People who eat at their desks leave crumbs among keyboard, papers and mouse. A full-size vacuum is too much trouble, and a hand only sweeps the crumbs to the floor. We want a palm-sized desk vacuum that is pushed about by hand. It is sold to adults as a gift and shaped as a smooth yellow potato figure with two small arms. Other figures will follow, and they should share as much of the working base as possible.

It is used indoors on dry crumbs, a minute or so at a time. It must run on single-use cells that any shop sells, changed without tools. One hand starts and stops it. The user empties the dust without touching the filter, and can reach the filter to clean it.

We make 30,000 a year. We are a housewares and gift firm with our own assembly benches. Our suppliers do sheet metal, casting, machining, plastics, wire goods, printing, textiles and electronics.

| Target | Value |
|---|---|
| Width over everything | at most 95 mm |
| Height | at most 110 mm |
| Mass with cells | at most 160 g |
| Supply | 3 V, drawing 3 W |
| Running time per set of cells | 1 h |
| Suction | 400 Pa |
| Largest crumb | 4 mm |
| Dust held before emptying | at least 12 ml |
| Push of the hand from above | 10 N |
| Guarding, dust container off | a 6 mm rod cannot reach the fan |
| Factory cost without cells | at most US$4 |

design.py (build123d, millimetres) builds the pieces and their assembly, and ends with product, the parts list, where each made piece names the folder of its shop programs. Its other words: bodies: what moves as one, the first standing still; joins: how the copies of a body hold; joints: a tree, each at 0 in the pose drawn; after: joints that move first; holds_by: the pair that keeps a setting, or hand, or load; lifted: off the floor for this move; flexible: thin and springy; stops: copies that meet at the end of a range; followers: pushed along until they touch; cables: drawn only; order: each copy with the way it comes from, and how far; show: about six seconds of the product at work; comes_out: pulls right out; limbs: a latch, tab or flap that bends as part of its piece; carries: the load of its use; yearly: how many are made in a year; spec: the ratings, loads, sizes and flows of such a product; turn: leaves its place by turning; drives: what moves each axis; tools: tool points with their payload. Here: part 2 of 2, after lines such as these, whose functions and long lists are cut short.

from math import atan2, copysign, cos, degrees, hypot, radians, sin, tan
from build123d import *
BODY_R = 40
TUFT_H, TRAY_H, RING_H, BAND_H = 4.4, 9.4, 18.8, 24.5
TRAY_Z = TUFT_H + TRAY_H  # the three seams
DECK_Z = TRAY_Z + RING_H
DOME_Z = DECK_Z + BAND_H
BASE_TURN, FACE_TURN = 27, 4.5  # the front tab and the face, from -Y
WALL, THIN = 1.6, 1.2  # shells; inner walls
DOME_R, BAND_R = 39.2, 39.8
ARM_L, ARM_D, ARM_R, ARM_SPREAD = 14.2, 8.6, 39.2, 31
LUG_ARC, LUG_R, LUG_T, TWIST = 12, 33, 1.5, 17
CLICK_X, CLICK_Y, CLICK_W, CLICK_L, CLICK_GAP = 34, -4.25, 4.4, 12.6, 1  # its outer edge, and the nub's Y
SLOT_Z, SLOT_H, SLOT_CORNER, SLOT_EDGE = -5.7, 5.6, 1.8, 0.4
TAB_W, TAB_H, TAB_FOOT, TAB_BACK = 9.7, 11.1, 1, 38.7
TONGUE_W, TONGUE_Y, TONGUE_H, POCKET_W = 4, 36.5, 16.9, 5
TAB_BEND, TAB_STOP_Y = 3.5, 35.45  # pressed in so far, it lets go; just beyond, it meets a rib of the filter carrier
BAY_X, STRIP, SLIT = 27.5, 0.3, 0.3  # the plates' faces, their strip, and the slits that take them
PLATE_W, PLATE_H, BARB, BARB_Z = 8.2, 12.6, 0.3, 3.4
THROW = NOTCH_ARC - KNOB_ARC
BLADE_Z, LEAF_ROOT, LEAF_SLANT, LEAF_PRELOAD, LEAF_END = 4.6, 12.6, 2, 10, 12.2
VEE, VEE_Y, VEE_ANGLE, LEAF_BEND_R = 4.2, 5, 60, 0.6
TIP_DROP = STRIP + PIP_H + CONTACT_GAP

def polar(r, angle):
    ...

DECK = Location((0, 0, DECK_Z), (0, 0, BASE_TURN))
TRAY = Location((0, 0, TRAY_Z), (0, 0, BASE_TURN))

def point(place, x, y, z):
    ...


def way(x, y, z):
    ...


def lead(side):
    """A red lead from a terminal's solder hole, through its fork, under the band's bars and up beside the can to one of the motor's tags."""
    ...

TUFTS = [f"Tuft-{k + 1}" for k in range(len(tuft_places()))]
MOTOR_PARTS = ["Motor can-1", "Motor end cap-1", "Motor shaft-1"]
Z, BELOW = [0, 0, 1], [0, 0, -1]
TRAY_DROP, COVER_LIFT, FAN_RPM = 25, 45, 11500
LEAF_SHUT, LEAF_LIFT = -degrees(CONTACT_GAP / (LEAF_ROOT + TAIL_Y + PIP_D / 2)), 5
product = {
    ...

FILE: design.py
    "joins": [
        ["Exhaust screen-1", "Filter carrier-1", "glue"], ["Exhaust screen-2", "Filter carrier-1", "glue"],
        ["Plus terminal-1", "Chassis-1", "press"], ["Minus terminal-1", "Chassis-1", "press"],  # all four on their barbs
        ["Series link-1", "Chassis-1", "press"], ["Switch leaf-1", "Chassis-1", "press"],
        ["Cell spring-1", "Series link-1", "solder"], ["Cell spring-2", "Minus terminal-1", "solder"],
        ["Cell-1", "Chassis-1", "snap"], ["Cell-2", "Chassis-1", "snap"],
        ["Motor can-1", "Chassis-1", "press"],  # on the crush ribs
        ["Motor can-1", "Chassis-1", "snap"], ["Motor end cap-1", "Chassis-1", "snap"],  # the keepers catch over the lugs, and the ledges under them
        ["Impeller-1", "Motor shaft-1", "press"],  # on the knurl
        ["Capacitor-1", "Motor can-1", "solder"],
        ["Filter ring-1", "Filter carrier-1", "snap"],  # a fingertip draws the ring in at a bead, to clean or change the cloth
        ["Filter carrier-1", "Chassis-1", "snap"],
        *[[tuft, "Tray-1", "press"] for tuft in TUFTS],  # each is folded over a staple that cuts into the hole's wall
        ["Dome-1", "Band-1", "glue"], ["Arm-1", "Band-1", "glue"], ["Arm-2", "Band-1", "glue"],
    ],
    "joints": [
        {"name": "fan", "type": "hinge", "on": "chassis", "moves": "fan", "at": [0, 0, DECK_Z], "axis": Z},
        {"name": "switch", "type": "hinge", "on": "chassis", "moves": "slider", "at": [0, 0, DECK_Z], "axis": BELOW, "range": [0, THROW],
         "holds_by": ["Switch leaf-1", "Slider-1"]},  # the leaf's nose, on either side of the cam's ridge
        {"name": "tray", "type": "slide", "on": "chassis", "moves": "tray", "at": [0, 0, TRAY_Z], "axis": BELOW, "range": [0, TRAY_DROP],
         "comes_out": True, "lifted": True, "after": {"front tab": TAB_BEND, "rear tab": TAB_BEND}, "holds_by": ["Tray-1", "Chassis-1"]},
        # Shut, the hooks hold the cover down and the click keeps it from turning; the hand holds it only once it is lifted
        {"name": "cover", "type": "turn-slide", "on": "chassis", "moves": "cover", "at": [0, 0, DECK_Z], "axis": Z,
         "range": {"turn": [0, TWIST], "slide": [0, COVER_LIFT]}, "comes_out": True, "after": {"cover.turn": TWIST}, "holds_by": "hand"},
    ],
    "limbs": [
        *[{"name": name, "of": "Tray-1", "box": [[-TAB_W, side * TAB_BACK - 3, 0.05], [TAB_W, side * TAB_BACK + 3, TONGUE_H + 1]],
           "at": point(TRAY, 0, side * (TAB_BACK + BODY_R) / 2, 0), "axis": way(side, 0, 0), "range": [0, TAB_BEND]} for name, side in (("front tab", -1), ("rear tab", 1))],
        {"name": "leaf", "of": "Switch leaf-1", "box": [[-LEAF_END - 1, 0, -TIP_DROP - 1], [LEAF_ROOT, PLATE_H + 1, VEE + 1]],
         "at": point(DECK, -BAY_X - STRIP / 2, LEAF_ROOT, BLADE_Z), "axis": BELOW, "range": [LEAF_SHUT, LEAF_LIFT]},
        {"name": "click", "of": "Chassis-1", "box": [[CLICK_X - CLICK_W - 0.3, CLICK_Y - 1.6, -WALL - 0.1], [CLICK_X + 0.3, CLICK_Y + CLICK_L, 1]],
         "at": point(DECK, CLICK_X, CLICK_Y + CLICK_L, -WALL / 2), "axis": way(1, 0, 0), "range": [0, 4]},
    ],
    "followers": [
        {"joint": "leaf", "between": ["leaf", "Slider-1"], "toward": -1},
        {"joint": "click", "between": ["click", "Band-1"], "toward": -1},
    ],
    "stops": [
        {"joint": "switch", "at": 0, "between": ["Slider-1", "Chassis-1"]},
        {"joint": "switch", "at": THROW, "between": ["Slider-1", "Chassis-1"]},
        {"joint": "leaf", "at": LEAF_SHUT, "between": ["leaf", "Series link-1"]},
        {"joint": "tray", "at": 0, "between": ["Tray-1", "Chassis-1"]},
        {"joint": "cover.turn", "at": 0, "between": ["Band-1", "Chassis-1"]},
    ],
    "drives": [{"joint": "fan", "by": ["Motor can-1", "Motor shaft-1"], "rated": 0.0014, "peak": 0.0064, "speed": FAN_RPM * 6}],
    "carries": [{"on": ["Dome-1"], "newtons": 10}],  # the hand that pushes it
    "tools": [{"on": "Tray-1", "at": [0, 0, TUFT_H], "payload_kg": 0.01}],
    # One rail: two AA cells in series, 3 V, 1.1 A running and about 4 A for the instant of starting.
    # Plus terminal, lead, motor, lead, minus terminal, second cell, switch leaf, series link, first cell.
    # The slider is the only control and the stop. There is no driver, board or sensor. Leads: 26 AWG, soldered.
    # No fuse, as is usual on two alkaline cells: the terminals lie 18 apart, and metal across the switch only starts the motor.
    "cables": [lead(-1), lead(1)],
    "order": [
        {"put": ["Chassis-1"]},
        {"put": ["Slider-1"], "from": Z, "travel": 30},
        {"put": ["Slider screw-1"], "from": Z, "travel": 25},
        {"group": "minus", "steps": [{"put": ["Minus terminal-1"]}, {"put": ["Cell spring-2"], "from": way(-1, 0, 0), "travel": 5}]},
        {"put": ["@minus"], "from": Z, "travel": 15},
        {"group": "link", "steps": [{"put": ["Series link-1"]}, {"put": ["Cell spring-1"], "from": way(1, 0, 0), "travel": 5}]},
        {"put": ["@link"], "from": Z, "travel": 15},
        {"put": ["Plus terminal-1"], "from": Z, "travel": 15},
        {"put": ["Switch leaf-1"], "from": Z, "travel": 20},
        {"put": MOTOR_PARTS, "from": Z, "travel": 36},
        {"put": ["Impeller-1"], "from": BELOW, "travel": 20},  # against an anvil on the shaft's bare rear end
        {"put": ["Capacitor-1"], "from": Z, "travel": 10},  # soldered together with the leads
        {"group": "filter", "steps": [
            {"put": ["Filter carrier-1"]},
            {"put": ["Exhaust screen-1", "Exhaust screen-2"], "from": Z, "travel": 12},
            {"put": ["Filter cloth-1"], "from": BELOW, "travel": 8},
            {"put": ["Filter ring-1"], "from": BELOW, "travel": 8}]},
        {"put": ["@filter"], "from": BELOW, "travel": 20},
        {"group": "tray", "steps": [{"put": ["Tray-1"]}, {"put": TUFTS, "from": BELOW, "travel": 6}]},
        {"put": ["@tray"], "from": BELOW, "travel": 25},
        {"put": ["Cell-1", "Cell-2"], "from": Z, "travel": 40},
        {"group": "cover", "steps": [
            {"put": ["Band-1"]},
            {"put": ["Dome-1"], "from": Z, "travel": 10},
            *[{"put": [name], "from": [*polar(1, FACE_TURN - 90 + side * ARM_SPREAD), 0], "travel": 8} for name, side in (("Arm-1", -1), ("Arm-2", 1))]]},
        {"put": ["@cover"], "turn": {"at": [0, 0, DECK_Z], "axis": Z, "angle": TWIST}, "from": Z, "travel": 40},
    ],
    "show": [
        {"move": {"switch": THROW}, "seconds": 0.5},
        {"move": {"fan": 1800}, "seconds": 1.2, "steady": True},
        {"move": {"switch": 0}, "seconds": 0.4},
        {"move": {"front tab": TAB_BEND, "rear tab": TAB_BEND}, "seconds": 0.3},
        {"move": {"tray": TRAY_DROP}, "seconds": 0.8},
        {"move": {"tray": 0}, "seconds": 0.6},
        {"move": {"front tab": 0, "rear tab": 0}, "seconds": 0.2},
        {"move": {"cover.turn": TWIST}, "seconds": 0.4},
        {"move": {"cover.slide": COVER_LIFT}, "seconds": 0.8},
        {"move": {"cover.slide": 0}, "seconds": 0.6},
        {"move": {"cover.turn": 0}, "seconds": 0.3},
    ],
    "spec": {
        "grams": 146,
        "size": [2 * BODY_R, 2 * BODY_R, DOME_Z + DOME_R], "volts": 3, "watts": 3, "run_hours": 1,
        "flows": [{"of": "air", "bar": 0.004, "in": [0, 0, TUFT_H + 1], "out": point(DECK, *polar(BODY_R - 2, 15), SLOT_Z)}],
    },
}
